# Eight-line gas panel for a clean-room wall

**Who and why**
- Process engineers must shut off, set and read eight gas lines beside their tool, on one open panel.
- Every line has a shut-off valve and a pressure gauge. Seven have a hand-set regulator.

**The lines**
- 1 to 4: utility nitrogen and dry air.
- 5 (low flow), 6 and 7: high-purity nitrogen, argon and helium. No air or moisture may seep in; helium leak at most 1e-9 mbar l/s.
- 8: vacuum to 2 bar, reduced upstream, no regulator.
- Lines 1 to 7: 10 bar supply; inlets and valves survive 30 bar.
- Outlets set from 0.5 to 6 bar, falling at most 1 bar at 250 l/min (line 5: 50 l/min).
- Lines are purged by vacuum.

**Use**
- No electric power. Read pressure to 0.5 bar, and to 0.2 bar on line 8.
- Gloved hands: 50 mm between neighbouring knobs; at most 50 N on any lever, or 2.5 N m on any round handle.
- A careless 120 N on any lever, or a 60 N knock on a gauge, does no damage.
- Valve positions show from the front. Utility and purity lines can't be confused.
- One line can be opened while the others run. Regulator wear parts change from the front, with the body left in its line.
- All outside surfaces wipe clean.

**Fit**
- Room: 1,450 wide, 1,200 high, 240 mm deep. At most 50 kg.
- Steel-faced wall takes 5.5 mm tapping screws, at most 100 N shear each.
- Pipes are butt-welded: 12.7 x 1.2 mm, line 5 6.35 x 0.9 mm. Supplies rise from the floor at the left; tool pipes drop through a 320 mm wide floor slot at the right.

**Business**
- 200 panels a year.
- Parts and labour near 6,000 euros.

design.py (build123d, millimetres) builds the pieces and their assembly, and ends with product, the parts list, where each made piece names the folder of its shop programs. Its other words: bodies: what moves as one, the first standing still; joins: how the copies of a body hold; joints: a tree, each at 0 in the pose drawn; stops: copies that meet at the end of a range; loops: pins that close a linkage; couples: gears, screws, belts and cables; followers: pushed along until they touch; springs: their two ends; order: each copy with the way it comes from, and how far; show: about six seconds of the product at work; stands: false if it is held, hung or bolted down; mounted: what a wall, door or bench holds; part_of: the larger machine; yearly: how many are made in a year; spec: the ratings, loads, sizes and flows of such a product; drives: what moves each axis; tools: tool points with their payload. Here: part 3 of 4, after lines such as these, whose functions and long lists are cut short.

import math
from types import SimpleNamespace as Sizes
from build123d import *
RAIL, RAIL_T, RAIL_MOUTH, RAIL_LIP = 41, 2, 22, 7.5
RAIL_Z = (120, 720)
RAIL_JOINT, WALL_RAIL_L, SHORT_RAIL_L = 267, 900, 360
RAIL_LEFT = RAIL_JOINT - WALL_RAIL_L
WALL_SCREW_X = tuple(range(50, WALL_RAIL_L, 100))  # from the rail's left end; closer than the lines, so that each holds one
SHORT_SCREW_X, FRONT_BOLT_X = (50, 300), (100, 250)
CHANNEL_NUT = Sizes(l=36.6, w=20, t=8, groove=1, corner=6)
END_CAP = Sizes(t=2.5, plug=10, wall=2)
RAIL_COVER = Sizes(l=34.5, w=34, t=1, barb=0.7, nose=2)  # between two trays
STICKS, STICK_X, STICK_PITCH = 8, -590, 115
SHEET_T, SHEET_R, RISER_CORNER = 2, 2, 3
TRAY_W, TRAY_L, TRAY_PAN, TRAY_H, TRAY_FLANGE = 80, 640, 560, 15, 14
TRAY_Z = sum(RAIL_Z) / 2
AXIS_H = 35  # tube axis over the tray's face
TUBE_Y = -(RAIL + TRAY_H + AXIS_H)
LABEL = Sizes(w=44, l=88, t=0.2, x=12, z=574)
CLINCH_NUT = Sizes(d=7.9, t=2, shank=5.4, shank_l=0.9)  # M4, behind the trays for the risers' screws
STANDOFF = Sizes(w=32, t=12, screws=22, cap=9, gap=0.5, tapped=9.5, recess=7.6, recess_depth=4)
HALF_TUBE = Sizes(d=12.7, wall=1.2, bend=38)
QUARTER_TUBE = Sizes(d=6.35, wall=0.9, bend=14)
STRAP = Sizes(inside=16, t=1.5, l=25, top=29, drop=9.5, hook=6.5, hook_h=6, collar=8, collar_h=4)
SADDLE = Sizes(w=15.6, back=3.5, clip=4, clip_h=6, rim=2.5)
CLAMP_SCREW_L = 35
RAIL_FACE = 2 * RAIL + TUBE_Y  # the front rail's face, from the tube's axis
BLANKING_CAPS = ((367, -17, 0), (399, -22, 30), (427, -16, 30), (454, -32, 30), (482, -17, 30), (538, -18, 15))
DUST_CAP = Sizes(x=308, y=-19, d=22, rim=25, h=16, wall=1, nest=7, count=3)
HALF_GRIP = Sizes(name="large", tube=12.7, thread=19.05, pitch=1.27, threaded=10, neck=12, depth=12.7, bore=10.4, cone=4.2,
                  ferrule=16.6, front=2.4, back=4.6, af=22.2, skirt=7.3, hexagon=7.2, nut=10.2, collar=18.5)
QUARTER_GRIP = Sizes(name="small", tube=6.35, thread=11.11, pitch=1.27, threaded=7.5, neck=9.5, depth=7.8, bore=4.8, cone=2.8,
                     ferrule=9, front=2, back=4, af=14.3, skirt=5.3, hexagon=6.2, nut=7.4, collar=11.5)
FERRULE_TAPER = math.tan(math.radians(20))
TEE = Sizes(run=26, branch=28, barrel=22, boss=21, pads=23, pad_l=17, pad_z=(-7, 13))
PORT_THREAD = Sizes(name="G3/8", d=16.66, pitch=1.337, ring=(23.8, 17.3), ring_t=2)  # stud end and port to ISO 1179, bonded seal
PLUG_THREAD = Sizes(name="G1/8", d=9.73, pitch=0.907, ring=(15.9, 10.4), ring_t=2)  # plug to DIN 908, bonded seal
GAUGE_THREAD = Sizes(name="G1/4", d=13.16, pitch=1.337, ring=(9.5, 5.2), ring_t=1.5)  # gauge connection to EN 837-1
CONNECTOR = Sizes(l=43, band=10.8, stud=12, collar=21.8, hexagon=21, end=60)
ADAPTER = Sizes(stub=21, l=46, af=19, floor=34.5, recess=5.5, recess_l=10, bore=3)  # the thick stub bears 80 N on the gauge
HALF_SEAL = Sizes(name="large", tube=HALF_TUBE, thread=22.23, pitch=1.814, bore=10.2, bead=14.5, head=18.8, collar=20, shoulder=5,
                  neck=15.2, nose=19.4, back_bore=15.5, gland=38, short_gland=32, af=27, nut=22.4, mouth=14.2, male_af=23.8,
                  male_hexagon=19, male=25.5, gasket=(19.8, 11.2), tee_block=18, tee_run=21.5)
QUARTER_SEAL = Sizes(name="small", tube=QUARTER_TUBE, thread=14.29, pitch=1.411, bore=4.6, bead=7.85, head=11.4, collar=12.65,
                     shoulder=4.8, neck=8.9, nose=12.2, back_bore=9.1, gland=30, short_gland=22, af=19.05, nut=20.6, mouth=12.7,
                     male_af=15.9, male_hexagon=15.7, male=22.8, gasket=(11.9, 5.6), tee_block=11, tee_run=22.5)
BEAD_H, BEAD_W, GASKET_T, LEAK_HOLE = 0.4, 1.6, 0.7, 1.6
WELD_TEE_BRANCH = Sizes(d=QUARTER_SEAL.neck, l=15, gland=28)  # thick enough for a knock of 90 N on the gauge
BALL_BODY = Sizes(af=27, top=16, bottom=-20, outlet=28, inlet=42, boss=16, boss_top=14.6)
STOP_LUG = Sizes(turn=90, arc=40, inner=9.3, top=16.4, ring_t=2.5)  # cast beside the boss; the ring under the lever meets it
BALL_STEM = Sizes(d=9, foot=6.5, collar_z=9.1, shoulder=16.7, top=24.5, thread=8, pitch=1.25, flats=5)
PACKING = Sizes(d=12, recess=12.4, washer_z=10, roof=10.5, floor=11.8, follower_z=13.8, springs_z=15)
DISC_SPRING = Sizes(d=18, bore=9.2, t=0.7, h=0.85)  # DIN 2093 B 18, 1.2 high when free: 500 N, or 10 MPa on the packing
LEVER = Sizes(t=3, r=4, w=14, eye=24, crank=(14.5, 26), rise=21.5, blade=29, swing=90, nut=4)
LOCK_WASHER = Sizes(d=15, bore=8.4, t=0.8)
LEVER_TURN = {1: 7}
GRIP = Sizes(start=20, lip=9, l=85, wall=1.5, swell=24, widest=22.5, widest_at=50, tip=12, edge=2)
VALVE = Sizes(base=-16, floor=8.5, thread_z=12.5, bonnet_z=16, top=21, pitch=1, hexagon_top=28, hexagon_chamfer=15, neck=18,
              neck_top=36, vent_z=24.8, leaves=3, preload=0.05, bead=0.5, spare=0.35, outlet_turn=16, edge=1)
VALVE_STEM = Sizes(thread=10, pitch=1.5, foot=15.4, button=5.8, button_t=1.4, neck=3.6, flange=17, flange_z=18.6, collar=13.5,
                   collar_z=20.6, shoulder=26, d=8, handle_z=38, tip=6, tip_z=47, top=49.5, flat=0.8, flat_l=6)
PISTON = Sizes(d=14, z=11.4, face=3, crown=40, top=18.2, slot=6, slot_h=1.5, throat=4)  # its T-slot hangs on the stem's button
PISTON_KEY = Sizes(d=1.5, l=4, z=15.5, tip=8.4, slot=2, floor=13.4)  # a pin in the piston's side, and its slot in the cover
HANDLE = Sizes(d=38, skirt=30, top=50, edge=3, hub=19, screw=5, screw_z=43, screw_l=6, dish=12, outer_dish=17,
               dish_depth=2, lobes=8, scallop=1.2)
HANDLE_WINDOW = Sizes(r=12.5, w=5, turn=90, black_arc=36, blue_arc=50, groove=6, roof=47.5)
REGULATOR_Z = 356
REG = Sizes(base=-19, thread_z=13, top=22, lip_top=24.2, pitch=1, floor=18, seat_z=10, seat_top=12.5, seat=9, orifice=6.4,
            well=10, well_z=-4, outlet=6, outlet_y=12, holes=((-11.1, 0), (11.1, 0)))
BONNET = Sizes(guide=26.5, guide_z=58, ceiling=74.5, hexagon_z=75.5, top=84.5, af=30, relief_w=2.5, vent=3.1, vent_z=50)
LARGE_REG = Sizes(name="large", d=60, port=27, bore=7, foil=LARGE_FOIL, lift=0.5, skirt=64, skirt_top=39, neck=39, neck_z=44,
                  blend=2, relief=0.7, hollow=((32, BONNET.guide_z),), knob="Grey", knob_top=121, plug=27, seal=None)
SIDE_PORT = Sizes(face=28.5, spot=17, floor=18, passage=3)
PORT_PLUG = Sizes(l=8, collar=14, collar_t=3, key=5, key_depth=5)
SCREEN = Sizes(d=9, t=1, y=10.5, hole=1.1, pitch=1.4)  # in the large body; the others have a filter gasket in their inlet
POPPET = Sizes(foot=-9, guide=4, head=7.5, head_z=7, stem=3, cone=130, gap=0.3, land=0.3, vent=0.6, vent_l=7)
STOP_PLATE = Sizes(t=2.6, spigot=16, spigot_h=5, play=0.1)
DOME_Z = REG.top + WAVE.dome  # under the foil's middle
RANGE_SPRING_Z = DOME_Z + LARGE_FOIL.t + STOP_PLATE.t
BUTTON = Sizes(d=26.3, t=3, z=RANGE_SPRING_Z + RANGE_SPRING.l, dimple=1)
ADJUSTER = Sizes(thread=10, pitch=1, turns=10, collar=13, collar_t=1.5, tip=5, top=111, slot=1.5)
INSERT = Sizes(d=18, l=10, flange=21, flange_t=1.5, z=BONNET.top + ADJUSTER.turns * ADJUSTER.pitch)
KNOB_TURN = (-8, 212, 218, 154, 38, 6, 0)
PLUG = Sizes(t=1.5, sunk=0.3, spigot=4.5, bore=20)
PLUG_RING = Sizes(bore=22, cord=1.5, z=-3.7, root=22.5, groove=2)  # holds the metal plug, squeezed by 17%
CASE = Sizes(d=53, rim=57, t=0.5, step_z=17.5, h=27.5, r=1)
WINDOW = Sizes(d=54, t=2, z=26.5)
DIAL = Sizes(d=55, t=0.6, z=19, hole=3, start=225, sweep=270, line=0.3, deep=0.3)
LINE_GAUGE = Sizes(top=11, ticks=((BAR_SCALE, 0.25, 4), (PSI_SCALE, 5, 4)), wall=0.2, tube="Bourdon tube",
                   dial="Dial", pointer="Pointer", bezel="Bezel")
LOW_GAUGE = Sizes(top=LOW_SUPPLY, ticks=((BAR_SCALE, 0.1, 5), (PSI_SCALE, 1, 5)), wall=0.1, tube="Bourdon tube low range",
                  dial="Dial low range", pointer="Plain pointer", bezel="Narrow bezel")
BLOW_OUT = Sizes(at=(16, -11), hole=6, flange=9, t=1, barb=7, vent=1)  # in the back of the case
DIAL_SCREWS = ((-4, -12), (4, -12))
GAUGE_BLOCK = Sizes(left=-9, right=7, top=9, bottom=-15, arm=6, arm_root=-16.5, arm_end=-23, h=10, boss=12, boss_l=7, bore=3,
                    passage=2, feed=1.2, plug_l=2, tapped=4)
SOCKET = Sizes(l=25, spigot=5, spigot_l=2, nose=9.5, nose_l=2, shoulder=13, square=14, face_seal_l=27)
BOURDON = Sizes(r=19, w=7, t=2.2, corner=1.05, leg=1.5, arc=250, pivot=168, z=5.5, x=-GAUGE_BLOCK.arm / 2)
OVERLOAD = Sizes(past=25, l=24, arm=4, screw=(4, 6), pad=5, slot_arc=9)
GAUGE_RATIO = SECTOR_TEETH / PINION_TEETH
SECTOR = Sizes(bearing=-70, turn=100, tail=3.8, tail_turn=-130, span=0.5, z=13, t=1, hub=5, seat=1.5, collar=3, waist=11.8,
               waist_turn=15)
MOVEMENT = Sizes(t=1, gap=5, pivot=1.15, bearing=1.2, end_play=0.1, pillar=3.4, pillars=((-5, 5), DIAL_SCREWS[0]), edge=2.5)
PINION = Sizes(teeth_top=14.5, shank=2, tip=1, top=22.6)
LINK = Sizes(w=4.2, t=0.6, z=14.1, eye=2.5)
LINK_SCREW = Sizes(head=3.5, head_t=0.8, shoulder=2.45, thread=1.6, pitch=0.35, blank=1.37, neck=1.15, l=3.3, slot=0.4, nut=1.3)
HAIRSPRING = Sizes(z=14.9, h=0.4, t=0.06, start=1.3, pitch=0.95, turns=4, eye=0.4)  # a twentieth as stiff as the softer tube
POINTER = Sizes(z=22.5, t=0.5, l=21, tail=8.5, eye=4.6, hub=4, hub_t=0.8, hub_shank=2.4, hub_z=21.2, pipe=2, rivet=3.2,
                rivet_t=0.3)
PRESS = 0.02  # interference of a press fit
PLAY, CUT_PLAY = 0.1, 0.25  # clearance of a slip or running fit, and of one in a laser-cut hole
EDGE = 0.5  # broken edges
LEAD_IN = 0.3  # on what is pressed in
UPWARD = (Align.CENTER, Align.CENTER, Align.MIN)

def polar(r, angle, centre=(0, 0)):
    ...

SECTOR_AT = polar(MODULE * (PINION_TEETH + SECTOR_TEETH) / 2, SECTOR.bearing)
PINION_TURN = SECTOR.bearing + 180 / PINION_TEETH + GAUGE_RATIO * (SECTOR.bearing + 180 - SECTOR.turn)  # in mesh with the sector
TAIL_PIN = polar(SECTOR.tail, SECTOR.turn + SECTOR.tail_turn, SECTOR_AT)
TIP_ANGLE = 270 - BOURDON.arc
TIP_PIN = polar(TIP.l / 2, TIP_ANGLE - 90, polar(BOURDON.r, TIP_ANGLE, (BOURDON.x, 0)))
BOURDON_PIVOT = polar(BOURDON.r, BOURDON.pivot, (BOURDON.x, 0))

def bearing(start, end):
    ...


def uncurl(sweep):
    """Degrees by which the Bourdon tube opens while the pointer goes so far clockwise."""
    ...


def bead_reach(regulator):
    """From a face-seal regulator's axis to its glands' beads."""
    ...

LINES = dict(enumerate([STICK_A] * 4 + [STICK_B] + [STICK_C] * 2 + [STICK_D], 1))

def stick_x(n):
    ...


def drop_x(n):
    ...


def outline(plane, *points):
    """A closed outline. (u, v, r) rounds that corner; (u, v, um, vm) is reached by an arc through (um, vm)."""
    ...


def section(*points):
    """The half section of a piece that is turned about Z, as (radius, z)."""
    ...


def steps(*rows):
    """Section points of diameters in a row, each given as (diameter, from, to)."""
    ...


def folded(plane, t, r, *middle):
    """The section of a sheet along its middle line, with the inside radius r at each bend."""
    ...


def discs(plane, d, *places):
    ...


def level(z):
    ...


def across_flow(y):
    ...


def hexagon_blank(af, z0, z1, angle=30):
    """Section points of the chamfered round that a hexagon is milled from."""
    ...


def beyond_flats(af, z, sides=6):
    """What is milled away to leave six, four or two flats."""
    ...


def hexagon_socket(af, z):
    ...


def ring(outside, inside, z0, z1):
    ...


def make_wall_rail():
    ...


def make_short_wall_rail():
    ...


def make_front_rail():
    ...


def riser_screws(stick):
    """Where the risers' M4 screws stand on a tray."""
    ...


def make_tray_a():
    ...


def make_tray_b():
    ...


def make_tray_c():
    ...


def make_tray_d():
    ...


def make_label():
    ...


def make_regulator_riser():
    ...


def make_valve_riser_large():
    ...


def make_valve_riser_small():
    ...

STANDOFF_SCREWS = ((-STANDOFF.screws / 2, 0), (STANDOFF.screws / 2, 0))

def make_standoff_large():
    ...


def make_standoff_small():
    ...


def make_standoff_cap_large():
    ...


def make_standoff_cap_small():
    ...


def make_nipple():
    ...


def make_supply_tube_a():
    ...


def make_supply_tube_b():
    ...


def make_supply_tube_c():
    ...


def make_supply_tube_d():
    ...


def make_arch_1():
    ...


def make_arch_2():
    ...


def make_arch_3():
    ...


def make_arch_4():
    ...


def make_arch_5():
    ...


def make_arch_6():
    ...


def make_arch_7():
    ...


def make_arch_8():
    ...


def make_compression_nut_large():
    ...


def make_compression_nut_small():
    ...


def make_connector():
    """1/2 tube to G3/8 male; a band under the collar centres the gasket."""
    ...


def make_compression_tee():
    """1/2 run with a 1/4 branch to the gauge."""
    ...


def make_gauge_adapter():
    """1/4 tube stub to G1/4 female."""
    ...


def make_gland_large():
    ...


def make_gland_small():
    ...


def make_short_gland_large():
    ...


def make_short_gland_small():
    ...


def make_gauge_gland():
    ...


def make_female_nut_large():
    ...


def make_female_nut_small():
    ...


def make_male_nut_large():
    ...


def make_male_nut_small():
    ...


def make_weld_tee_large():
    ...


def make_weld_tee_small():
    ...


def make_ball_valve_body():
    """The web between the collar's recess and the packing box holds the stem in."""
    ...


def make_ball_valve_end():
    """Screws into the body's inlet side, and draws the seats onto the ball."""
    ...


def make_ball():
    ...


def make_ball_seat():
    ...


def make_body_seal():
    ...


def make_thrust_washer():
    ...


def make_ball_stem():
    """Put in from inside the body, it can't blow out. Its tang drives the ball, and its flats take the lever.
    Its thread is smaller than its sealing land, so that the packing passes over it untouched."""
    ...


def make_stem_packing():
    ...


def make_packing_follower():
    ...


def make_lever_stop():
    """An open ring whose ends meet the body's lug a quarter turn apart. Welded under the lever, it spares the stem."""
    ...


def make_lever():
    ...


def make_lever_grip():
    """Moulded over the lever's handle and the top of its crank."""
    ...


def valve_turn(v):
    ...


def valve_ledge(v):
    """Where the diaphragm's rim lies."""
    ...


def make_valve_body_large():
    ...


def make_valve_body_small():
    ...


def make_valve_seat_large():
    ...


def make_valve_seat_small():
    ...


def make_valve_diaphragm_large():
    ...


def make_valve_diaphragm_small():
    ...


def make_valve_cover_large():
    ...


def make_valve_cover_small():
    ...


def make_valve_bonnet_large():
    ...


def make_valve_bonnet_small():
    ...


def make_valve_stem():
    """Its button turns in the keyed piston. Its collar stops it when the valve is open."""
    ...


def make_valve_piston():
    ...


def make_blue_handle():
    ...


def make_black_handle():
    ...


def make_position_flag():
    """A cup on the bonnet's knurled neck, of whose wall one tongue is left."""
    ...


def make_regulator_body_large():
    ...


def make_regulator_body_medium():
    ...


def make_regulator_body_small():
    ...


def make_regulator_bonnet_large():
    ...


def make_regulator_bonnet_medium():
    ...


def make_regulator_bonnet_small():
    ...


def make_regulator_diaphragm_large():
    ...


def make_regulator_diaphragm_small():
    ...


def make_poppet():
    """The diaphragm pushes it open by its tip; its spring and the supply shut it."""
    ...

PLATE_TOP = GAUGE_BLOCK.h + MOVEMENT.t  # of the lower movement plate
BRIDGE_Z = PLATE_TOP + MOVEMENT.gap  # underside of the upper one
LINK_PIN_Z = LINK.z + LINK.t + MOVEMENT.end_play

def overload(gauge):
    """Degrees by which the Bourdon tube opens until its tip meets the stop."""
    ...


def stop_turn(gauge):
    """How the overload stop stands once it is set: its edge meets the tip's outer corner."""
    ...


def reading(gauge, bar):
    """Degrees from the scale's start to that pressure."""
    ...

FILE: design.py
def make_blow_out_plug():
    """Pops out behind if the Bourdon tube bursts. Its vent keeps the case at the room's pressure."""
    b = BLOW_OUT
    top = CASE.t + 2 * b.t
    with BuildPart() as part:
        revolve(section(*steps((b.vent, top, -b.t), (b.flange, -b.t, 0), (b.hole + PLAY, 0, CASE.t)), (b.barb / 2, CASE.t),
                        (b.hole / 2 - EDGE, top)), Axis.Z)
    return part.part


def mesh_disc(d, t, opening):
    s = SCREEN
    holes = [polar(row * s.pitch, 60 * k / row) for row in range(1, round(opening / (2 * s.pitch))) for k in range(6 * row)]
    with BuildPart() as part:
        Cylinder(d / 2, t, align=UPWARD)
        extrude(discs(Plane.XY, s.hole, (0, 0), *holes), t, mode=Mode.SUBTRACT)
    return part.part


def make_inlet_screen():
    return mesh_disc(SCREEN.d + 4 * PRESS, SCREEN.t, SCREEN.d)


def make_filter_gasket_large():
    return mesh_disc(HALF_SEAL.gasket[0], GASKET_T, HALF_SEAL.bore)


def make_filter_gasket_small():
    return mesh_disc(QUARTER_SEAL.gasket[0], GASKET_T, QUARTER_SEAL.bore)


def front_ferrule(g):
    bore, socket, nose = g.tube / 2, (g.tube + PLAY) / 2, 0.6
    with BuildPart() as part:
        revolve(section((bore, nose - g.cone), (socket + nose * FERRULE_TAPER, nose - g.cone),
                        *steps((g.ferrule, (g.ferrule / 2 - socket) / FERRULE_TAPER - g.cone, g.front)), (bore + 0.8, g.front),
                        (bore, g.front - 0.8)), Axis.Z)
    return part.part


def back_ferrule(g):
    bore = g.tube / 2
    with BuildPart() as part:
        revolve(section((bore, g.front - 0.6), (bore + 0.2, g.front - 0.6), (bore + 1, g.front + 0.2),
                        *steps((g.ferrule, g.front + 0.2, g.back)), (bore, g.back)), Axis.Z)
    return part.part


def make_port_plug():
    p = PORT_PLUG
    with BuildPart() as part:
        revolve(section(*shank(PLUG_THREAD.d, p.l), *steps((p.collar, 0, p.collar_t - EDGE)), (p.collar / 2 - EDGE, p.collar_t),
                        (0, p.collar_t)), Axis.Z)
        extrude(hexagon_socket(p.key, p.collar_t), -p.key_depth, mode=Mode.SUBTRACT)
    return part.part


def flat_gasket(pipe):
    return ring(*pipe.ring, 0, pipe.ring_t)


def make_channel_nut():
    """Two opposite corners are rounded; the square ones bear on the rail's sides as the bolt is tightened."""
    c = CHANNEL_NUT
    with BuildPart() as part:
        with BuildSketch(level(c.groove)) as plan:
            Rectangle(c.w, c.l)
            fillet([corner for corner in plan.vertices() if corner.X * corner.Y > 0], c.corner)
        extrude(amount=-c.t)
        with GridLocations(0, RAIL_MOUTH + RAIL_T, 1, 2):  # grooves for the rail's lips
            Box(c.w, RAIL_T + 2 * PLAY, c.groove, align=UPWARD, mode=Mode.SUBTRACT)
        Hole(5)  # tapped M10
    return part.part


def make_end_cap():
    c, inside = END_CAP, RAIL - RAIL_LIP - RAIL_T
    with BuildPart() as part:
        with BuildSketch(Plane.YZ):
            with Locations((0, RAIL / 2)):
                RectangleRounded(RAIL + 1, RAIL, 3)
        extrude(amount=-c.t)
        with BuildSketch(Plane.YZ):
            with Locations((0, RAIL_T + inside / 2)):
                RectangleRounded(RAIL - 2 * RAIL_T + 4 * PRESS, inside + 4 * PRESS, RAIL_T)
                Rectangle(RAIL - 2 * RAIL_T - 2 * c.wall, inside - 2 * c.wall, mode=Mode.SUBTRACT)
        extrude(amount=c.plug)
    return part.part


def make_rail_cover():
    """Lies on the rail's lips, with two legs that snap in between them."""
    c, leg, lip = RAIL_COVER, RAIL_MOUTH / 2 - PLAY, RAIL - RAIL_LIP
    inside, foot = leg - c.t, lip - c.nose
    with BuildPart() as part:
        extrude(outline(Plane.YZ, (0, RAIL), (inside, RAIL), (inside, foot), (leg, foot), (leg + c.barb, lip), (leg, lip),
                        (leg, RAIL), (c.w / 2, RAIL), (c.w / 2, RAIL + c.t), (0, RAIL + c.t)), c.l / 2, both=True)
        mirror(about=Plane.XZ)
    return part.part


def make_clamp_strap():
    s = STRAP
    leg, lip, neck = (s.inside + s.t) / 2, RAIL_FACE - RAIL_LIP, -RAIL_MOUTH / 2
    low, high, foot = -s.drop - s.l / 2, s.l / 2 - s.drop, lip - s.hook_h
    with BuildPart() as part:
        extrude(folded(Plane.XZ, s.t, s.t, (-leg, foot), (-leg, s.top - s.t / 2), (leg, s.top - s.t / 2), (leg, foot)), s.l,
                both=True)
        extrude(outline(Plane.YZ, (low, s.top), (low, RAIL_FACE + EDGE, 2), (neck, RAIL_FACE + EDGE), (neck, lip),
                        (neck - s.hook, lip), (neck - s.hook, foot, 2), (high - 2, foot, 2), (high - 2, RAIL_FACE),
                        (high, RAIL_FACE + 2), (high, s.top)), s.inside, both=True, mode=Mode.INTERSECT)
        extrude(discs(level(s.top), s.collar, (0, -s.drop)), -s.collar_h)  # drawn collar, tapped M6
        with Locations((0, -s.drop, s.top)):
            CounterSinkHole(3, s.collar / 2, s.collar_h, 90)
    return part.part


def rail_saddle(tube):
    """Clips across the rail, under the tube."""
    s, end, face = SADDLE, RAIL / 2 + SADDLE.clip, -tube.d / 4
    with BuildPart() as part:
        extrude(outline(Plane.YZ, (-end, face, 2), (-end, RAIL_FACE - s.clip_h), (-RAIL / 2, RAIL_FACE - s.clip_h),
                        (-RAIL / 2, RAIL_FACE), (RAIL / 2, RAIL_FACE), (RAIL / 2, RAIL_FACE - s.clip_h),
                        (end, RAIL_FACE - s.clip_h), (end, face, 2)), s.w / 2, both=True)
        extrude(discs(across_flow(0), tube.d), RAIL, both=True, mode=Mode.SUBTRACT)
    return part.part


def screw_saddle(tube):
    """Lies on the tube under the screw; a rim at each end keeps it in the strap."""
    s, face = SADDLE, tube.d / 4
    with BuildPart() as part:
        with Locations((0, 0, face)):
            Box(s.w, STRAP.l + s.rim, face + s.back, align=UPWARD)
            with GridLocations(0, STRAP.l + s.rim + 2 * PLAY, 1, 2):
                Box(STRAP.inside + 2 * STRAP.t, s.rim, face + 2 * s.back, align=UPWARD)
        extrude(discs(across_flow(0), tube.d), RAIL, both=True, mode=Mode.SUBTRACT)
    return part.part


def make_blanking_cap():
    s = HALF_SEAL
    with BuildPart() as part:
        revolve(section(*hexagon_blank(s.af, 0, s.nut), *steps((s.neck, s.nut, s.nut + 2)), (0, s.nut + 2), (0, s.mouth),
                        *steps((s.thread, s.mouth, 0))), Axis.Z)
        extrude(beyond_flats(s.af, 0), s.nut, mode=Mode.SUBTRACT)
    return part.part


def make_dust_cap():
    c = DUST_CAP
    taper = c.wall / c.nest  # so that one nests on the next
    with BuildPart() as part:
        revolve(section(*steps((c.rim, 0, c.wall)), (c.d / 2 + c.wall - taper * c.wall, c.wall),
                        (c.d / 2 + c.wall - taper * c.h, c.h, 1), (0, c.h), (0, c.h - c.wall),
                        (c.d / 2 - taper * (c.h - c.wall), c.h - c.wall), (c.d / 2, 0)), Axis.Z)
    return part.part


PAN_HEADS = {2: (4, 1.6), 4: (8, 3.1), 5: (9.5, 3.7), 5.5: (11, 4), 6: (12, 4.6)}  # across, high
HEXAGON_HEADS = {1.6: (3.2, 1.1), 8: (13, 5.3), 10: (16, 6.4)}
SOCKET_HEADS = {4: (7, 3)}  # across, key
WASHERS = {10: (20, 10.5, 2)}  # outside, bore, thick


def shank(d, length):
    return [(0, -length), (0.38 * d, -length), (d / 2, 0.12 * d - length), (d / 2, 0)]


def pan_screw(d, length):
    across, high = PAN_HEADS[d]
    with BuildPart() as part:
        revolve(section(*shank(d, length), (across / 2, 0), (across / 2, 0.45 * high), (0.44 * across, 0.75 * high),
                        (0.3 * across, high), (0, high)), Axis.Z)
        with BuildSketch(level(high)):
            Rectangle(d, d / 4)
            Rectangle(d / 4, d)
        extrude(amount=-0.6 * high, mode=Mode.SUBTRACT)
    return part.part


def hexagon_bolt(d, length):
    af, high = HEXAGON_HEADS[d]
    with BuildPart() as part:
        revolve(section(*shank(d, length), *hexagon_blank(af, 0, high), (0, high)), Axis.Z)
        extrude(beyond_flats(af, 0), high, mode=Mode.SUBTRACT)
    return part.part


def hexagon_nut(d, high):
    af = HEXAGON_HEADS[d][0]
    with BuildPart() as part:
        revolve(section(*hexagon_blank(af, 0, high), *steps((d, high, 0))), Axis.Z)
        extrude(beyond_flats(af, 0), high, mode=Mode.SUBTRACT)
    return part.part


def washer(d):
    outside, bore, t = WASHERS[d]
    return ring(outside, bore, 0, t)


def make_disc_spring():
    """As it sits, pressed by 70% of its travel."""
    s = DISC_SPRING
    with BuildPart() as part:
        revolve(section(*steps((s.d, 0, s.t), (s.bore, s.h, s.h - s.t))), Axis.Z)
    return part.part


def socket_screw(d, length):
    across, key = SOCKET_HEADS[d]
    with BuildPart() as part:
        revolve(section(*shank(d, length), *steps((across, 0, 0.9 * d)), (across / 2 - 0.1 * d, d), (0, d)), Axis.Z)
        extrude(hexagon_socket(key, d), -0.55 * d, mode=Mode.SUBTRACT)
    return part.part


def make_cap_screw():
    return socket_screw(4, 12)


def make_riser_screw():
    return socket_screw(4, 8)


def make_handle_screw():
    with BuildPart() as part:
        revolve(section(*shank(HANDLE.screw, HANDLE.screw_l), (0, 0)), Axis.Z)
        extrude(hexagon_socket(HANDLE.screw / 2, 0), -HANDLE.screw / 2, mode=Mode.SUBTRACT)
    return part.part


def make_clinch_nut():
    c = CLINCH_NUT
    with BuildPart() as part:
        revolve(section(*steps((c.shank, -c.shank_l, 0), (c.d, 0, c.t), (4, c.t, -c.shank_l))), Axis.Z)
    return part.part


def make_plug_ring():
    with BuildPart() as part:
        Torus((PLUG_RING.bore + PLUG_RING.cord) / 2, PLUG_RING.cord / 2)
    return part.part


def make_front_ferrule_large():
    return front_ferrule(HALF_GRIP)


def make_back_ferrule_large():
    return back_ferrule(HALF_GRIP)


def make_front_ferrule_small():
    return front_ferrule(QUARTER_GRIP)


def make_back_ferrule_small():
    return back_ferrule(QUARTER_GRIP)


def make_gasket_large():
    return ring(*HALF_SEAL.gasket, 0, GASKET_T)


def make_gasket_small():
    return ring(*QUARTER_SEAL.gasket, 0, GASKET_T)


def make_port_gasket():
    return flat_gasket(PORT_THREAD)


def make_plug_gasket():
    return flat_gasket(PLUG_THREAD)


def make_gauge_gasket():
    return flat_gasket(GAUGE_THREAD)


def make_rail_saddle_large():
    return rail_saddle(HALF_TUBE)


def make_screw_saddle_large():
    return screw_saddle(HALF_TUBE)


def make_rail_saddle_small():
    return rail_saddle(QUARTER_TUBE)


def make_screw_saddle_small():
    return screw_saddle(QUARTER_TUBE)


def make_wall_screw():
    return pan_screw(5.5, 25)


def make_rail_bolt():
    return hexagon_bolt(10, 20)


def make_rail_washer():
    return washer(10)


def make_clamp_screw():
    return pan_screw(6, CLAMP_SCREW_L)


def make_tray_screw():
    return pan_screw(4, 8)


def make_body_screw():
    return pan_screw(5, 8)


def make_movement_screw():
    return pan_screw(2, 10)


def make_stop_screw():
    return pan_screw(2, 5)


def make_dial_screw_long():
    return pan_screw(2, 12)


def make_dial_screw_short():
    return pan_screw(2, 4)


def make_knob_nut():
    return hexagon_nut(10, 5)


def make_lever_nut():
    return hexagon_nut(BALL_STEM.thread, LEVER.nut)


def make_link_nut():
    return hexagon_nut(LINK_SCREW.thread, LINK_SCREW.nut)


def make_lever_washer():
    return ring(LOCK_WASHER.d, LOCK_WASHER.bore, 0, LOCK_WASHER.t)  # its teeth are pressed flat


def make_piston_key():
    key, end = PISTON_KEY, PISTON_KEY.d / 10
    with BuildPart() as part:
        Cylinder(key.d / 2, key.l, align=UPWARD)
        chamfer(part.edges().filter_by(GeomType.CIRCLE), end)
    return part.part


# ======== Where each copy stands, what holds it, and the order in which it goes in
PLACES, ORDER, JOINS, MOUNTED = {}, [], [], []
BODIES = {"frame": []}
JOINTS, STOPS, LOOPS, COUPLES, FOLLOWERS, SPRINGS = [], [], [], [], [], []
FRONT, BEHIND, ABOVE, BELOW, LEFT, RIGHT = [0, -1, 0], [0, 1, 0], [0, 0, 1], [0, 0, -1], [-1, 0, 0], [1, 0, 0]
ENDS = {1: ABOVE, -1: BELOW}
HERE = Location()


def on_wall(x, y, z):
    return Pos(x, y, z) * Rot(90, 0, 0)


def on_stick(n, z):
    return on_wall(stick_x(n), TUBE_Y, z)


def along(y, side, turn=0):
    """On the flow axis, with the piece's Z pointing up (1) or down (-1)."""
    return Pos(0, y, 0) * Rot(-90 * side, 0, 0) * Rot(0, 0, turn)


def out(z, at=(0, 0), turn=0):
    return Pos(*at, z) * Rot(0, 0, turn)


def inward(z, at):
    return Pos(*at, z) * Rot(180, 0, 0)


class Group:
    """A sub-assembly."""

    def __init__(self, name, origin=HERE):
        self.name, self.origin, self.steps = name, origin, []

    def point(self, z, at=(0, 0)):
        return [round(v, 3) for v in (self.origin * Pos(*at, z)).position]

    def step(self, names, way, travel, **how):
        self.steps.append({"put": names, **({"from": way, "travel": travel} if way else {}), **how})

    def put_all(self, piece, places, way=None, travel=40, **how):
        row = PLACES.setdefault(piece, [])
        names = [f"{piece}-{len(row) + k + 1}" for k in range(len(places))]
        row += [self.origin * place for place in places]
        self.step(names, way, travel, **how)
        return names

    def put(self, piece, place=HERE, way=None, travel=40, **how):
        return self.put_all(piece, [place], way, travel, **how)[0]

    def take(self, group, way=None, travel=40, **how):
        ORDER.append({"group": group.name, "steps": group.steps})
        self.step(["@" + group.name], way, travel, **how)


def join(a, b, how):
    JOINS.append([a, b, how])


def joint(name, kind, copies, at, axis, on="frame", **more):
    BODIES[name] = copies
    JOINTS.append({"name": name, "type": kind, "on": on, "moves": name, "at": at, "axis": axis, **more})


def stop(name, at, *between):
    STOPS.append({"joint": name, "at": at, "between": list(between)})


def fit_grip(group, g, place, way):
    """Ferrules and nut on a compression end; gives the ferrules, which are swaged onto the tube later."""
    ferrules = [group.put(f"{which} ferrule {g.name}", place, way, 20) for which in ("Front", "Back")]
    group.put(f"Compression nut {g.name}", place, way, 20)
    return ferrules


def swage(ferrules, tube):
    for ferrule in ferrules:
        join(ferrule, tube, "crimp")  # swaged by its nut, which the first tightening takes 1.25 turns on


def fit_gland(group, onto, s, nut, place, way, piece=None):
    """A gland with its nut slid on, butt welded to a body, tee or tube."""
    piece = piece or f"Gland {s.name}"
    end = Group(f"{piece.lower()} {len(PLACES.get(piece, [])) + 1}", group.origin * place)
    join(end.put(piece), onto, "weld")
    end.put(f"{nut} nut {s.name}", HERE, [-v for v in way], 60)
    group.take(end, way, 20)

def build_gauge(n, place, socket, length):
    g = Group(f"gauge {n}", place * out(length + GAUGE_BLOCK.boss_l))
    m, gauge = MOVEMENT, LINE_GAUGE if LINES[n].regulator else LOW_GAUGE
    zero = reading(gauge, 0)
    block = g.put("Gauge block")
    join(g.put("Block plug", out(BOURDON.z) * along(GAUGE_BLOCK.arm_end, 1), BELOW, 10), block, "weld")
    tube = g.put(gauge.tube, out(BOURDON.z, (BOURDON.x, 0)), path=[[-2 * BOURDON.leg, 0, 0], [0, -20, 0]])
    across, up = polar(1, TIP_ANGLE - 90)
    tip = g.put("Bourdon tip", out(0, TIP_PIN, TIP_ANGLE), [across, 0, up], 2 * BOURDON.leg)
    join(tube, block, "weld")  # both ends of the thin tube by laser
    join(tip, tube, "weld")
    case = g.put("Gauge case", HERE, BEHIND)
    join(case, block, "weld")
    join(g.put(socket, out(-length - GAUGE_BLOCK.boss_l), BEHIND, 10), block, "weld")  # with argon led in up its bore
    join(g.put("Blow-out plug", out(0, BLOW_OUT.at), BEHIND, 10), case, "snap")

    g.put("Movement base", out(GAUGE_BLOCK.h), FRONT)
    g.put_all("Movement pillar", [out(PLATE_TOP, at) for at in m.pillars], FRONT)
    finger = g.put("Overload stop", out(PLATE_TOP, m.pillars[0], stop_turn(gauge)), FRONT)
    g.put("Stop screw", out(PLATE_TOP + m.t, OVERLOAD.screw), FRONT)
    pinion = g.put("Pinion", out(0, turn=PINION_TURN), FRONT)
    rack = Group(f"sector and link {n}", g.origin)
    arbor = rack.put("Sector arbor", out(0, SECTOR_AT))
    sector = rack.put("Sector", out(SECTOR.z, SECTOR_AT, SECTOR.turn), FRONT, 10)
    link = rack.put("Link", out(LINK.z, TAIL_PIN, bearing(TAIL_PIN, TIP_PIN)), FRONT, 10)
    tail_pin = rack.put("Link screw", out(LINK_PIN_Z, TAIL_PIN), FRONT, 10)
    nut = rack.put("Link nut", out(SECTOR.z - LINK_SCREW.nut, TAIL_PIN), BEHIND, 10)
    g.take(rack, FRONT)
    tip_pin = g.put("Link screw", out(LINK_PIN_Z, TIP_PIN), FRONT)
    anchor = bearing((0, 0), m.pillars[0])
    hairspring = g.put("Hairspring", out(HAIRSPRING.z, turn=anchor), FRONT)
    g.put("Movement plate", out(BRIDGE_Z), FRONT)
    g.put("Movement screw", out(BRIDGE_Z + m.t, m.pillars[0]), FRONT)
    g.put("Dial spacer", out(BRIDGE_Z + m.t), FRONT)
    g.put(gauge.dial, out(DIAL.z), FRONT)
    for screw, at in zip(("Dial screw long", "Dial screw short"), DIAL_SCREWS):
        g.put(screw, out(DIAL.z + DIAL.t, at), FRONT)
    hand = Group(f"hand {n}", g.origin)
    hub = hand.put("Pointer hub")
    needle = hand.put(gauge.pointer, out(POINTER.z, turn=DIAL.start - zero), BEHIND, 5)
    g.take(hand, FRONT)
    seal = g.put("Window ring", HERE, FRONT)
    window = g.put("Window", out(WINDOW.z), FRONT)
    join(g.put(gauge.bezel, HERE, FRONT), case, "crimp")
    join(hub, needle, "stake")
    for pair in ((sector, arbor), (hub, pinion), (seal, case), (window, seal)):
        join(*pair, "press")

    joint(f"bourdon {n}", "hinge", [tip, tip_pin], g.point(BOURDON.z, BOURDON_PIVOT), FRONT,
          range=[uncurl(-zero), overload(gauge)], flexes=tube, holds_by="load")
    stop(f"bourdon {n}", overload(gauge), tip, finger)
    joint(f"link {n}", "hinge", [link], g.point(LINK.z, TIP_PIN), FRONT, on=f"bourdon {n}")
    joint(f"sector {n}", "hinge", [sector, arbor, tail_pin, nut], g.point(SECTOR.z, SECTOR_AT), FRONT)
    joint(f"pointer {n}", "hinge", [pinion, hub, needle], g.point(SECTOR.z), FRONT)
    foot, end = [g.point(BOURDON.z, polar(BOURDON.r, angle, (BOURDON.x, 0))) for angle in (270, TIP_ANGLE)]
    SPRINGS.append({"copy": tube, "from": ["frame", foot], "to": [f"bourdon {n}", end]})
    outer = polar(HAIRSPRING.start + HAIRSPRING.turns * HAIRSPRING.pitch, anchor)
    # Wound up half a turn by its split collet, it keeps the teeth on one flank; it is drawn at rest
    SPRINGS.append({"copy": hairspring, "from": ["frame", g.point(HAIRSPRING.z, outer)],
                    "to": [f"pointer {n}", g.point(HAIRSPRING.z, polar(PINION.shank / 2, anchor))]})
    LOOPS.append({"between": [f"link {n}", f"sector {n}"], "at": g.point(LINK.z, TAIL_PIN), "axis": FRONT})
    COUPLES.append({"follows": f"pointer {n}", "drive": f"sector {n}", "ratio": -GAUGE_RATIO, "between": [pinion, sector]})
    return g


def build_ball_valve(n):
    g = Group(f"ball valve {n}", on_stick(n, LINES[n].valve_z))
    s, name, turn = BALL_STEM, f"valve {n}", LEVER_TURN.get(n, 0)
    body = g.put("Ball valve body")
    join(g.put("Ball seat", along(0, 1), BELOW), body, "press")
    spindle = Group(f"ball stem {n}", g.origin * out(0, turn=turn))
    stem = spindle.put("Ball stem")
    spindle.put("Thrust washer", HERE, FRONT)
    # The stem goes in along the cavity, and then out through the boss
    g.take(spindle, path=[[0, (s.foot + s.top) / 2 + LEAD_IN, 0], [0, 0, -BALL_BODY.inlet]])
    sphere = g.put("Ball", out(0, turn=turn), BELOW)
    join(g.put("Ball seat", along(0, -1), BELOW), body, "press")
    end = Group(f"valve end {n}", g.origin * along(0, -1))
    join(end.put("Ball valve end"), end.put("Body seal", HERE, ABOVE), "press")
    g.take(end, BELOW)
    packing = g.put("Stem packing", HERE, FRONT)
    join(packing, body, "press")
    g.put("Packing follower", HERE, FRONT)
    for place in (inward, out):  # rim to rim
        g.put("Disc spring", place(PACKING.springs_z + DISC_SPRING.h, (0, 0)), FRONT)
    arm = Group(f"lever {n}", g.origin * out(s.shoulder, turn=turn))
    lever = arm.put("Lever")
    disc = arm.put("Lever stop", out(-STOP_LUG.ring_t), BEHIND, 10)
    join(disc, lever, "weld")
    grip = arm.put("Lever grip", HERE, LEFT, GRIP.l)
    join(grip, lever, "overmould")
    g.take(arm, FRONT)
    shim = g.put("Lever washer", out(s.shoulder + LEVER.t), FRONT)
    nut = g.put("Lever nut", out(s.shoulder + LEVER.t + LOCK_WASHER.t), FRONT)
    g.inlet = fit_grip(g, HALF_GRIP, along(-BALL_BODY.inlet, -1), BELOW)
    g.outlet = fit_grip(g, HALF_GRIP, along(BALL_BODY.outlet, 1), ABOVE)
    joint(name, "hinge", [sphere, stem, disc, lever, grip, shim, nut], g.point(0), FRONT, range=[-turn, LEVER.swing - turn],
          holds_by=[packing, stem])
    stop(name, -turn, disc, body)
    stop(name, LEVER.swing - turn, disc, body)
    return g


def build_diaphragm_valve(n):
    g = Group(f"diaphragm valve {n}", on_stick(n, LINES[n].valve_z))
    v, s, name = LINES[n].valve, VALVE_STEM, f"valve {n}"
    body = g.put(f"Valve body {v.name}")
    seat = g.put(f"Valve seat {v.name}", HERE, FRONT)
    join(body, seat, "stake")
    leaves = {z: g.put(f"Valve diaphragm {v.name}", out(z), FRONT)
              for z in (valve_ledge(v) + k * v.foil for k in range(VALVE.leaves))}
    g.put(f"Valve cover {v.name}", out(0, turn=180), FRONT)
    spindle = Group(f"valve spindle {n}", g.origin * out(0, turn=180))
    piston = spindle.put("Valve piston")
    key = spindle.put("Piston key", out(PISTON_KEY.z) * along(PISTON_KEY.tip, -1), BELOW, 10)
    join(key, piston, "press")
    stem = spindle.put("Valve stem", HERE, RIGHT, 20)
    g.take(spindle, FRONT)
    bonnet = g.put(f"Valve bonnet {v.name}", HERE, FRONT)  # down the stem, which then turns with it into the body
    join(g.put("Position flag", out(0, turn=180 + HANDLE_WINDOW.turn), FRONT), bonnet, "press")
    wheel = g.put(v.handle, out(0, turn=180), FRONT)
    screw = g.put("Handle screw", out(HANDLE.screw_z, turn=-90) * along(s.flat - s.d / 2 - HANDLE.screw_l, -1), LEFT, 20)
    g.put(f"Valve riser {v.name}", out(-AXIS_H), BEHIND)
    g.put_all("Body screw", [inward(VALVE.base - SHEET_T, at) for at in v.holes], BEHIND)
    joint(name, "screw", [stem, wheel, screw], g.point(s.foot), BEHIND, pitch=s.pitch, range=[0, valve_turn(v)])
    reach = v.stroke + PISTON.slot_h - s.button_t  # with the play in its T-slot
    joint(f"piston {n}", "slide", [piston, key], g.point(s.foot), BEHIND, range=[0, reach])
    FOLLOWERS.append({"joint": f"piston {n}", "between": [piston, stem], "pushed": True})
    stop(name, 0, stem, bonnet)
    stop(f"piston {n}", reach, piston, seat)  # the diaphragm lies between them
    for z, leaf in leaves.items():  # the dome springs back from the seat as far as the piston lets it
        SPRINGS.append({"copy": leaf, "from": ["frame", g.point(z + v.foil, (v.chamber / 2, 0))],
                        "to": [f"piston {n}", g.point(PISTON.z)]})
    return g


def plate_travel(r):
    return POPPET.gap + r.foil.t + r.lift


def build_regulator(n):
    g = Group(f"regulator {n}", on_stick(n, REGULATOR_Z))
    r, turn = LINES[n].regulator, KNOB_TURN[n - 1]
    body = g.put(f"Regulator body {r.name}")
    if r.seal:
        for side, way in ENDS.items():
            fit_gland(g, body, r.seal, "Female", along(side * bead_reach(r), -side), way, f"Short gland {r.seal.name}")
    else:
        join(g.put("Inlet screen", along(-SCREEN.y, -1), BELOW), body, "press")
        spot_face = Pos(SIDE_PORT.face, 0, 0) * Rot(0, 90, 0)
        g.put("Plug gasket", spot_face, RIGHT, 20)
        g.put("Port plug", spot_face * out(PLUG_THREAD.ring_t), RIGHT, 20)
        for side, way in ENDS.items():
            g.put("Port gasket", along(side * r.port, side), way, 20)
            g.put("Connector", along(side * (CONNECTOR.end - CONNECTOR.l), side), way, 20)
        g.outlet, g.inlet = [fit_grip(g, HALF_GRIP, along(side * CONNECTOR.end, side), way) for side, way in ENDS.items()]
    join(g.put("Poppet damper", HERE, FRONT), body, "press")
    closing = g.put("Poppet spring", out(REG.well_z), FRONT)
    poppet = g.put("Poppet", HERE, FRONT)
    g.put("Flat seal", out(REG.seat_z), FRONT)
    cartridge = Group(f"seat {n}", g.origin)
    holder = cartridge.put("Seat holder")
    seat = cartridge.put("Regulator seat", HERE, BEHIND, 10)
    join(seat, holder, "press")
    g.take(cartridge, FRONT)
    g.put("Seat retainer", HERE, FRONT)
    diaphragm = g.put(f"Regulator diaphragm {r.foil.name}", out(REG.top), FRONT)
    g.put(f"Clamp ring {r.foil.name}", HERE, FRONT)
    plate = g.put(f"Stop plate {r.foil.name}", HERE, FRONT)
    loading = g.put("Range spring", out(RANGE_SPRING_Z), FRONT)
    button = g.put("Spring button", out(BUTTON.z), FRONT)
    top = Group(f"bonnet {n}", g.origin)
    bonnet = top.put(f"Regulator bonnet {r.name}")
    screw = top.put("Adjusting screw", HERE, BEHIND, 110)
    g.take(top, FRONT, 80)
    if r is LARGE_REG:  # the metal knob has a thread of its own
        shell = boss = g.put("Grey knob", out(0, turn=turn), FRONT, 60)
    else:
        wheel = Group(f"hand knob {n}", g.origin)
        shell = wheel.put(f"{r.knob} knob", out(0, turn=turn))
        boss = wheel.put("Knob insert", out(INSERT.z), BEHIND)
        join(boss, shell, "press")  # pressed in hot, so that the plastic fills its knurl
        g.take(wheel, FRONT, 60)
    nut = g.put("Knob nut", out(INSERT.z + INSERT.l), FRONT)
    face = out(r.knob_top - PLUG.sunk, turn=turn)
    if r is LARGE_REG:
        lid = Group(f"knob plug {n}", g.origin * face)
        plug = [lid.put("Grey knob plug"), lid.put("Plug ring", out(PLUG_RING.z), BEHIND, 10)]
        g.take(lid, FRONT)
        for seat_of_ring in (plug[0], shell):
            join(plug[1], seat_of_ring, "press")
    else:
        plug = [g.put(f"{r.knob} knob plug", face, FRONT)]
        join(*plug, shell, "snap")
    g.put("Regulator riser", out(-AXIS_H, turn=90), BEHIND)
    g.put_all("Body screw", [inward(REG.base - SHEET_T, at) for at in REG.holes], BEHIND)

    joint(f"knob {n}", "screw", sorted({screw, boss, shell, nut, *plug}), g.point(BONNET.ceiling), BEHIND, pitch=ADJUSTER.pitch,
          range=[0, 360 * ADJUSTER.turns])
    joint(f"button {n}", "slide", [button], g.point(BUTTON.z), BEHIND, range=[0, ADJUSTER.turns * ADJUSTER.pitch])
    joint(f"diaphragm {n}", "slide", [plate], g.point(REG.top), BEHIND, range=[-STOP_PLATE.play, plate_travel(r)],
          holds_by="load", after={f"knob {n}": 360 * ADJUSTER.turns / 2})  # full lift takes some 190 N against the supply
    joint(f"poppet {n}", "slide", [poppet], g.point(POPPET.head_z), BEHIND, range=[0, r.lift])
    FOLLOWERS.append({"joint": f"button {n}", "between": [button, screw], "toward": -1})
    FOLLOWERS.append({"joint": f"poppet {n}", "between": [poppet, plate], "toward": -1})
    stop(f"knob {n}", 0, screw, bonnet)
    stop(f"knob {n}", 360 * ADJUSTER.turns, boss, bonnet)
    stop(f"diaphragm {n}", -STOP_PLATE.play, plate, bonnet)
    stop(f"poppet {n}", 0, poppet, seat)
    stop(f"poppet {n}", r.lift, poppet, body)
    # The diaphragm is a disc spring, clamped at its rim
    SPRINGS.append({"copy": diaphragm, "from": ["frame", g.point(REG.top, (r.foil.chamber / 2, 0))],
                    "to": [f"diaphragm {n}", g.point(DOME_Z + r.foil.t)]})
    SPRINGS.append({"copy": closing, "from": ["frame", g.point(REG.well_z)], "to": [f"poppet {n}", g.point(POPPET.head_z)]})
    SPRINGS.append({"copy": loading, "from": [f"diaphragm {n}", g.point(RANGE_SPRING_Z)],
                    "to": [f"button {n}", g.point(BUTTON.z)]})
    return g


def build_ferrule_line(n):
    stick, line = LINES[n], Group(f"line {n}", on_stick(n, 0))
    tee = Group(f"tee {n}", on_stick(n, stick.tee_z))
    tee.put("Compression tee")
    tee.outlet, tee.inlet = [fit_grip(tee, HALF_GRIP, along(side * TEE.run, side), way) for side, way in ENDS.items()]
    stub = TEE.branch - QUARTER_GRIP.depth
    swage(fit_grip(tee, QUARTER_GRIP, out(TEE.branch), FRONT), tee.put("Gauge adapter", out(stub), FRONT))
    tee.put("Gauge gasket", out(stub + ADAPTER.floor), FRONT)
    tee.take(build_gauge(n, tee.origin * out(stub + ADAPTER.floor + GAUGE_THREAD.ring_t), "Gauge socket pipe thread", SOCKET.l),
             FRONT)
    below = valve = build_ball_valve(n)
    line.take(valve)
    above = [(build_regulator(n), REGULATOR_Z - CONNECTOR.end)] if stick.regulator else []
    for unit, mouth in above + [(tee, stick.tee_z - TEE.run)]:
        swage(below.outlet + unit.inlet, line.put("Nipple", along(mouth + HALF_GRIP.depth, -1), ABOVE))
        line.take(unit, ABOVE)
        below = unit
    line.inlet, line.outlet = valve.inlet, tee.outlet
    return line


def build_face_seal_line(n):
    stick, line = LINES[n], Group(f"line {n}", on_stick(n, 0))
    s, branch = stick.valve.seal, WELD_TEE_BRANCH.l + WELD_TEE_BRANCH.gland
    tee = Group(f"tee {n}", on_stick(n, stick.tee_z))
    body = tee.put(f"Weld tee {s.name}")
    for side, way in ENDS.items():
        fit_gland(tee, body, s, "Male", along(side * (s.tee_run + s.gland), -side), way)
    fit_gland(tee, body, QUARTER_SEAL, "Female", inward(branch, (0, 0)), FRONT, "Gauge gland")
    tee.put("Gasket small", out(branch), FRONT)
    tee.take(build_gauge(n, tee.origin * out(branch + GASKET_T), "Gauge socket face seal", SOCKET.face_seal_l), FRONT)
    line.take(build_regulator(n))
    for side, gasket, unit in ((-1, "Filter gasket", build_diaphragm_valve(n)), (1, "Gasket", tee)):
        line.put(f"{gasket} {s.name}", along(REGULATOR_Z + side * bead_reach(stick.regulator), side), ENDS[side])
        line.take(unit, ENDS[side])
    return line


def build_stick(n):
    stick, g = LINES[n], Group(f"stick {n}", on_stick(n, TRAY_Z))
    plate = g.put(f"Tray {stick.tray}", out(-AXIS_H - TRAY_H))
    if stick.regulator:
        for nut in g.put_all("Clinch nut", [inward(-AXIS_H - SHEET_T, at) for at in riser_screws(stick)], BEHIND, 20):
            join(nut, plate, "press")  # the sheet flows into the undercut of its shank
    join(g.put("Label", out(-AXIS_H, (LABEL.x, LABEL.z - TRAY_Z)), FRONT), plate, "glue")
    if stick.standoffs:
        g.put_all(f"Standoff {stick.size}", [Pos(0, z - TRAY_Z) for z in stick.standoffs], FRONT)
        g.put_all("Tray screw", [inward(-AXIS_H - SHEET_T, (x, z - TRAY_Z)) for z in stick.standoffs for x, _ in STANDOFF_SCREWS],
                  BEHIND)
    g.line = build_face_seal_line(n) if stick.valve else build_ferrule_line(n)
    g.take(g.line, FRONT, 60)
    if stick.regulator:
        g.put_all("Riser screw", [out(SHEET_T - AXIS_H, at) for at in riser_screws(stick)], FRONT, 170)
    return g


def fit_tube(panel, n, piece, place, side, ferrules, **how):
    """A supply tube (side -1) or an arch (1): pushed into its ferrules, or welded to a gland and drawn onto a gasket."""
    stick = LINES[n]
    if not stick.valve:
        tube = panel.put(piece, place, **how)
        swage(ferrules, tube)
        return tube
    s, run = stick.valve.seal, Group(f"{piece.lower()} of line {n}")
    face = on_stick(n, 0) * along((stick.outlet_z if side > 0 else stick.inlet_z) - side * s.gland, side)
    tube = run.put(piece, place)
    fit_gland(run, tube, s, "Female", face, ENDS[-side])
    run.put(f"Gasket {s.name}", face * out(-GASKET_T), ENDS[-side], 20)
    panel.take(run, **how)
    return tube


def fit_rail(panel, piece, place, length, capped, screws=(), nuts=()):
    """The rail goes on the wall, its channel nuts slide in from a free end, and each free end gets a cap."""
    strut = panel.put(piece, place, FRONT if panel.steps else None, 50)
    if screws:
        MOUNTED.extend([strut, *panel.put_all("Wall screw", [place * out(RAIL_T, (x, 0)) for x in screws], FRONT, 70)])
        panel.put_all("Channel nut", [place * out(RAIL - RAIL_LIP, (x, 0)) for x in nuts], capped[0], length)
    for way in capped:
        join(panel.put("End cap", place if way is LEFT else place * out(0, (length, 0), 180), way, 2 * END_CAP.plug), strut,
             "press")


def bolt_to_rails(panel, xs, y):
    places = [on_wall(x, y, z) for x in xs for z in RAIL_Z]
    panel.put_all("Rail washer", places, FRONT, 50)
    panel.put_all("Rail bolt", [place * out(WASHERS[10][2]) for place in places], FRONT, 70)


def build_panel():
    panel = Group("panel")
    for z in RAIL_Z:
        fit_rail(panel, "Wall rail", on_wall(RAIL_LEFT, 0, z), WALL_RAIL_L, [LEFT], WALL_SCREW_X,
                 [stick_x(n) - RAIL_LEFT for n in LINES])
        fit_rail(panel, "Short wall rail", on_wall(RAIL_JOINT, 0, z), SHORT_RAIL_L, [RIGHT], SHORT_SCREW_X, FRONT_BOLT_X)
        fit_rail(panel, "Front rail", on_wall(RAIL_JOINT, -RAIL, z), SHORT_RAIL_L, [LEFT, RIGHT])
    bolt_to_rails(panel, [RAIL_JOINT + x for x in FRONT_BOLT_X], -RAIL - RAIL_T)
    sticks = {n: build_stick(n) for n in LINES}
    for g in sticks.values():
        panel.take(g, FRONT, 60)
    bolt_to_rails(panel, [*map(stick_x, LINES)], -RAIL - SHEET_T)
    for k, z in enumerate(RAIL_Z, 1):
        gaps = [on_wall(stick_x(n) + STICK_PITCH / 2, 0, z) for n in range(1, STICKS)]
        for cover in panel.put_all("Rail cover", gaps, FRONT):
            join(cover, f"Wall rail-{k}", "snap")

    for n, stick in reversed(LINES.items()):  # from the innermost arch outward
        g, tube = sticks[n], stick.tube
        clamps = [on_wall(drop_x(n), TUBE_Y, z) for z in RAIL_Z]
        saddles = panel.put_all(f"Rail saddle {stick.size}", clamps, FRONT)
        fit_tube(panel, n, f"Supply tube {stick.tray}", Pos(stick_x(n), TUBE_Y, 0), -1, getattr(g.line, "inlet", None),
                 way=BELOW, travel=30)
        drop = fit_tube(panel, n, f"Arch {n}", Pos(stick_x(n), TUBE_Y, stick.outlet_z), 1, getattr(g.line, "outlet", None),
                        path=[[0, 0, 25], [0, -140, 0]])
        for z in stick.standoffs:
            panel.put(f"Standoff cap {stick.size}", on_stick(n, z), FRONT, 20)
            panel.put_all("Cap screw", [on_stick(n, z) * out(STANDOFF.cap - STANDOFF.recess_depth, at) for at in STANDOFF_SCREWS],
                          FRONT, 20)
        for z, place, saddle in zip(RAIL_Z, clamps, saddles):
            clamp = Group(f"clamp {n} at {z}", place)
            clamp.put("Clamp strap")
            for jaw in (saddle, clamp.put(f"Screw saddle {stick.size}", Pos(0, -STRAP.drop), BEHIND, 50)):
                join(jaw, drop, "clamp")
            panel.take(clamp, path=[[0, 0, STRAP.hook + EDGE], [0, -40, 0]])
        panel.put_all("Clamp screw",
                      [place * out(tube.d / 2 + SADDLE.back + CLAMP_SCREW_L, (0, -STRAP.drop)) for place in clamps], FRONT)

    shelf = RAIL_Z[0] + RAIL / 2
    for cap in panel.put_all("Blanking cap", [out(shelf, (x, y), turn) for x, y, turn in BLANKING_CAPS], ABOVE):
        join(cap, "Short wall rail-1", "rests")
    under = "Short wall rail-1"
    for k in range(DUST_CAP.count):
        cap = panel.put("Dust cap", Pos(DUST_CAP.x, DUST_CAP.y, shelf + k * DUST_CAP.nest), ABOVE)
        join(cap, under, "rests")
        under = cap
    ORDER.extend(panel.steps)


build_panel()

if __name__ == "__main__":
    def copies(name, piece):
        return [place * piece for place in PLACES[name]]

    assembly = Compound(children=[
        *copies("Wall rail", make_wall_rail()),  # Wall rail
        *copies("Short wall rail", make_short_wall_rail()),  # Short wall rail
        *copies("Front rail", make_front_rail()),  # Front rail
        *copies("Tray A", make_tray_a()),  # Tray A
        *copies("Tray B", make_tray_b()),  # Tray B
        *copies("Tray C", make_tray_c()),  # Tray C
        *copies("Tray D", make_tray_d()),  # Tray D
        *copies("Label", make_label()),  # Label
        *copies("Regulator riser", make_regulator_riser()),  # Regulator riser
        *copies("Valve riser large", make_valve_riser_large()),  # Valve riser large
        *copies("Valve riser small", make_valve_riser_small()),  # Valve riser small
        *copies("Standoff large", make_standoff_large()),  # Standoff large
        *copies("Standoff small", make_standoff_small()),  # Standoff small
        *copies("Standoff cap large", make_standoff_cap_large()),  # Standoff cap large
        *copies("Standoff cap small", make_standoff_cap_small()),  # Standoff cap small
        *copies("Nipple", make_nipple()),  # Nipple
        *copies("Supply tube A", make_supply_tube_a()),  # Supply tube A
        *copies("Supply tube B", make_supply_tube_b()),  # Supply tube B
        *copies("Supply tube C", make_supply_tube_c()),  # Supply tube C
        *copies("Supply tube D", make_supply_tube_d()),  # Supply tube D
        *copies("Arch 1", make_arch_1()),  # Arch 1
        *copies("Arch 2", make_arch_2()),  # Arch 2
        *copies("Arch 3", make_arch_3()),  # Arch 3
        *copies("Arch 4", make_arch_4()),  # Arch 4
        *copies("Arch 5", make_arch_5()),  # Arch 5
        *copies("Arch 6", make_arch_6()),  # Arch 6
        *copies("Arch 7", make_arch_7()),  # Arch 7
        *copies("Arch 8", make_arch_8()),  # Arch 8
        *copies("Compression nut large", make_compression_nut_large()),  # Compression nut large
        *copies("Compression nut small", make_compression_nut_small()),  # Compression nut small
        *copies("Connector", make_connector()),  # Connector
        *copies("Compression tee", make_compression_tee()),  # Compression tee
        *copies("Gauge adapter", make_gauge_adapter()),  # Gauge adapter
        *copies("Gland large", make_gland_large()),  # Gland large
        *copies("Gland small", make_gland_small()),  # Gland small
        *copies("Short gland large", make_short_gland_large()),  # Short gland large
        *copies("Short gland small", make_short_gland_small()),  # Short gland small
        *copies("Gauge gland", make_gauge_gland()),  # Gauge gland
        *copies("Female nut large", make_female_nut_large()),  # Female nut large
        *copies("Female nut small", make_female_nut_small()),  # Female nut small
        *copies("Male nut large", make_male_nut_large()),  # Male nut large
        *copies("Male nut small", make_male_nut_small()),  # Male nut small
        *copies("Weld tee large", make_weld_tee_large()),  # Weld tee large
        *copies("Weld tee small", make_weld_tee_small()),  # Weld tee small
        *copies("Ball valve body", make_ball_valve_body()),  # Ball valve body
        *copies("Ball valve end", make_ball_valve_end()),  # Ball valve end
        *copies("Ball", make_ball()),  # Ball
        *copies("Ball seat", make_ball_seat()),  # Ball seat
        *copies("Body seal", make_body_seal()),  # Body seal
        *copies("Thrust washer", make_thrust_washer()),  # Thrust washer
        *copies("Stem packing", make_stem_packing()),  # Stem packing
        *copies("Ball stem", make_ball_stem()),  # Ball stem
        *copies("Packing follower", make_packing_follower()),  # Packing follower
        *copies("Lever stop", make_lever_stop()),  # Lever stop
        *copies("Lever", make_lever()),  # Lever
        *copies("Lever grip", make_lever_grip()),  # Lever grip
        *copies("Valve body large", make_valve_body_large()),  # Valve body large
        *copies("Valve body small", make_valve_body_small()),  # Valve body small
        *copies("Valve seat large", make_valve_seat_large()),  # Valve seat large
        *copies("Valve seat small", make_valve_seat_small()),  # Valve seat small
        *copies("Valve diaphragm large", make_valve_diaphragm_large()),  # Valve diaphragm large
        *copies("Valve diaphragm small", make_valve_diaphragm_small()),  # Valve diaphragm small
        *copies("Valve cover large", make_valve_cover_large()),  # Valve cover large
        *copies("Valve cover small", make_valve_cover_small()),  # Valve cover small
        *copies("Valve bonnet large", make_valve_bonnet_large()),  # Valve bonnet large
        *copies("Valve bonnet small", make_valve_bonnet_small()),  # Valve bonnet small
        *copies("Valve stem", make_valve_stem()),  # Valve stem
        *copies("Valve piston", make_valve_piston()),  # Valve piston
        *copies("Blue handle", make_blue_handle()),  # Blue handle
        *copies("Black handle", make_black_handle()),  # Black handle
        *copies("Position flag", make_position_flag()),  # Position flag
        *copies("Regulator body large", make_regulator_body_large()),  # Regulator body large
        *copies("Regulator body medium", make_regulator_body_medium()),  # Regulator body medium
        *copies("Regulator body small", make_regulator_body_small()),  # Regulator body small
        *copies("Regulator bonnet large", make_regulator_bonnet_large()),  # Regulator bonnet large
        *copies("Regulator bonnet medium", make_regulator_bonnet_medium()),  # Regulator bonnet medium
        *copies("Regulator bonnet small", make_regulator_bonnet_small()),  # Regulator bonnet small
        *copies("Regulator diaphragm large", make_regulator_diaphragm_large()),  # Regulator diaphragm large
        *copies("Regulator diaphragm small", make_regulator_diaphragm_small()),  # Regulator diaphragm small
        *copies("Poppet", make_poppet()),  # Poppet
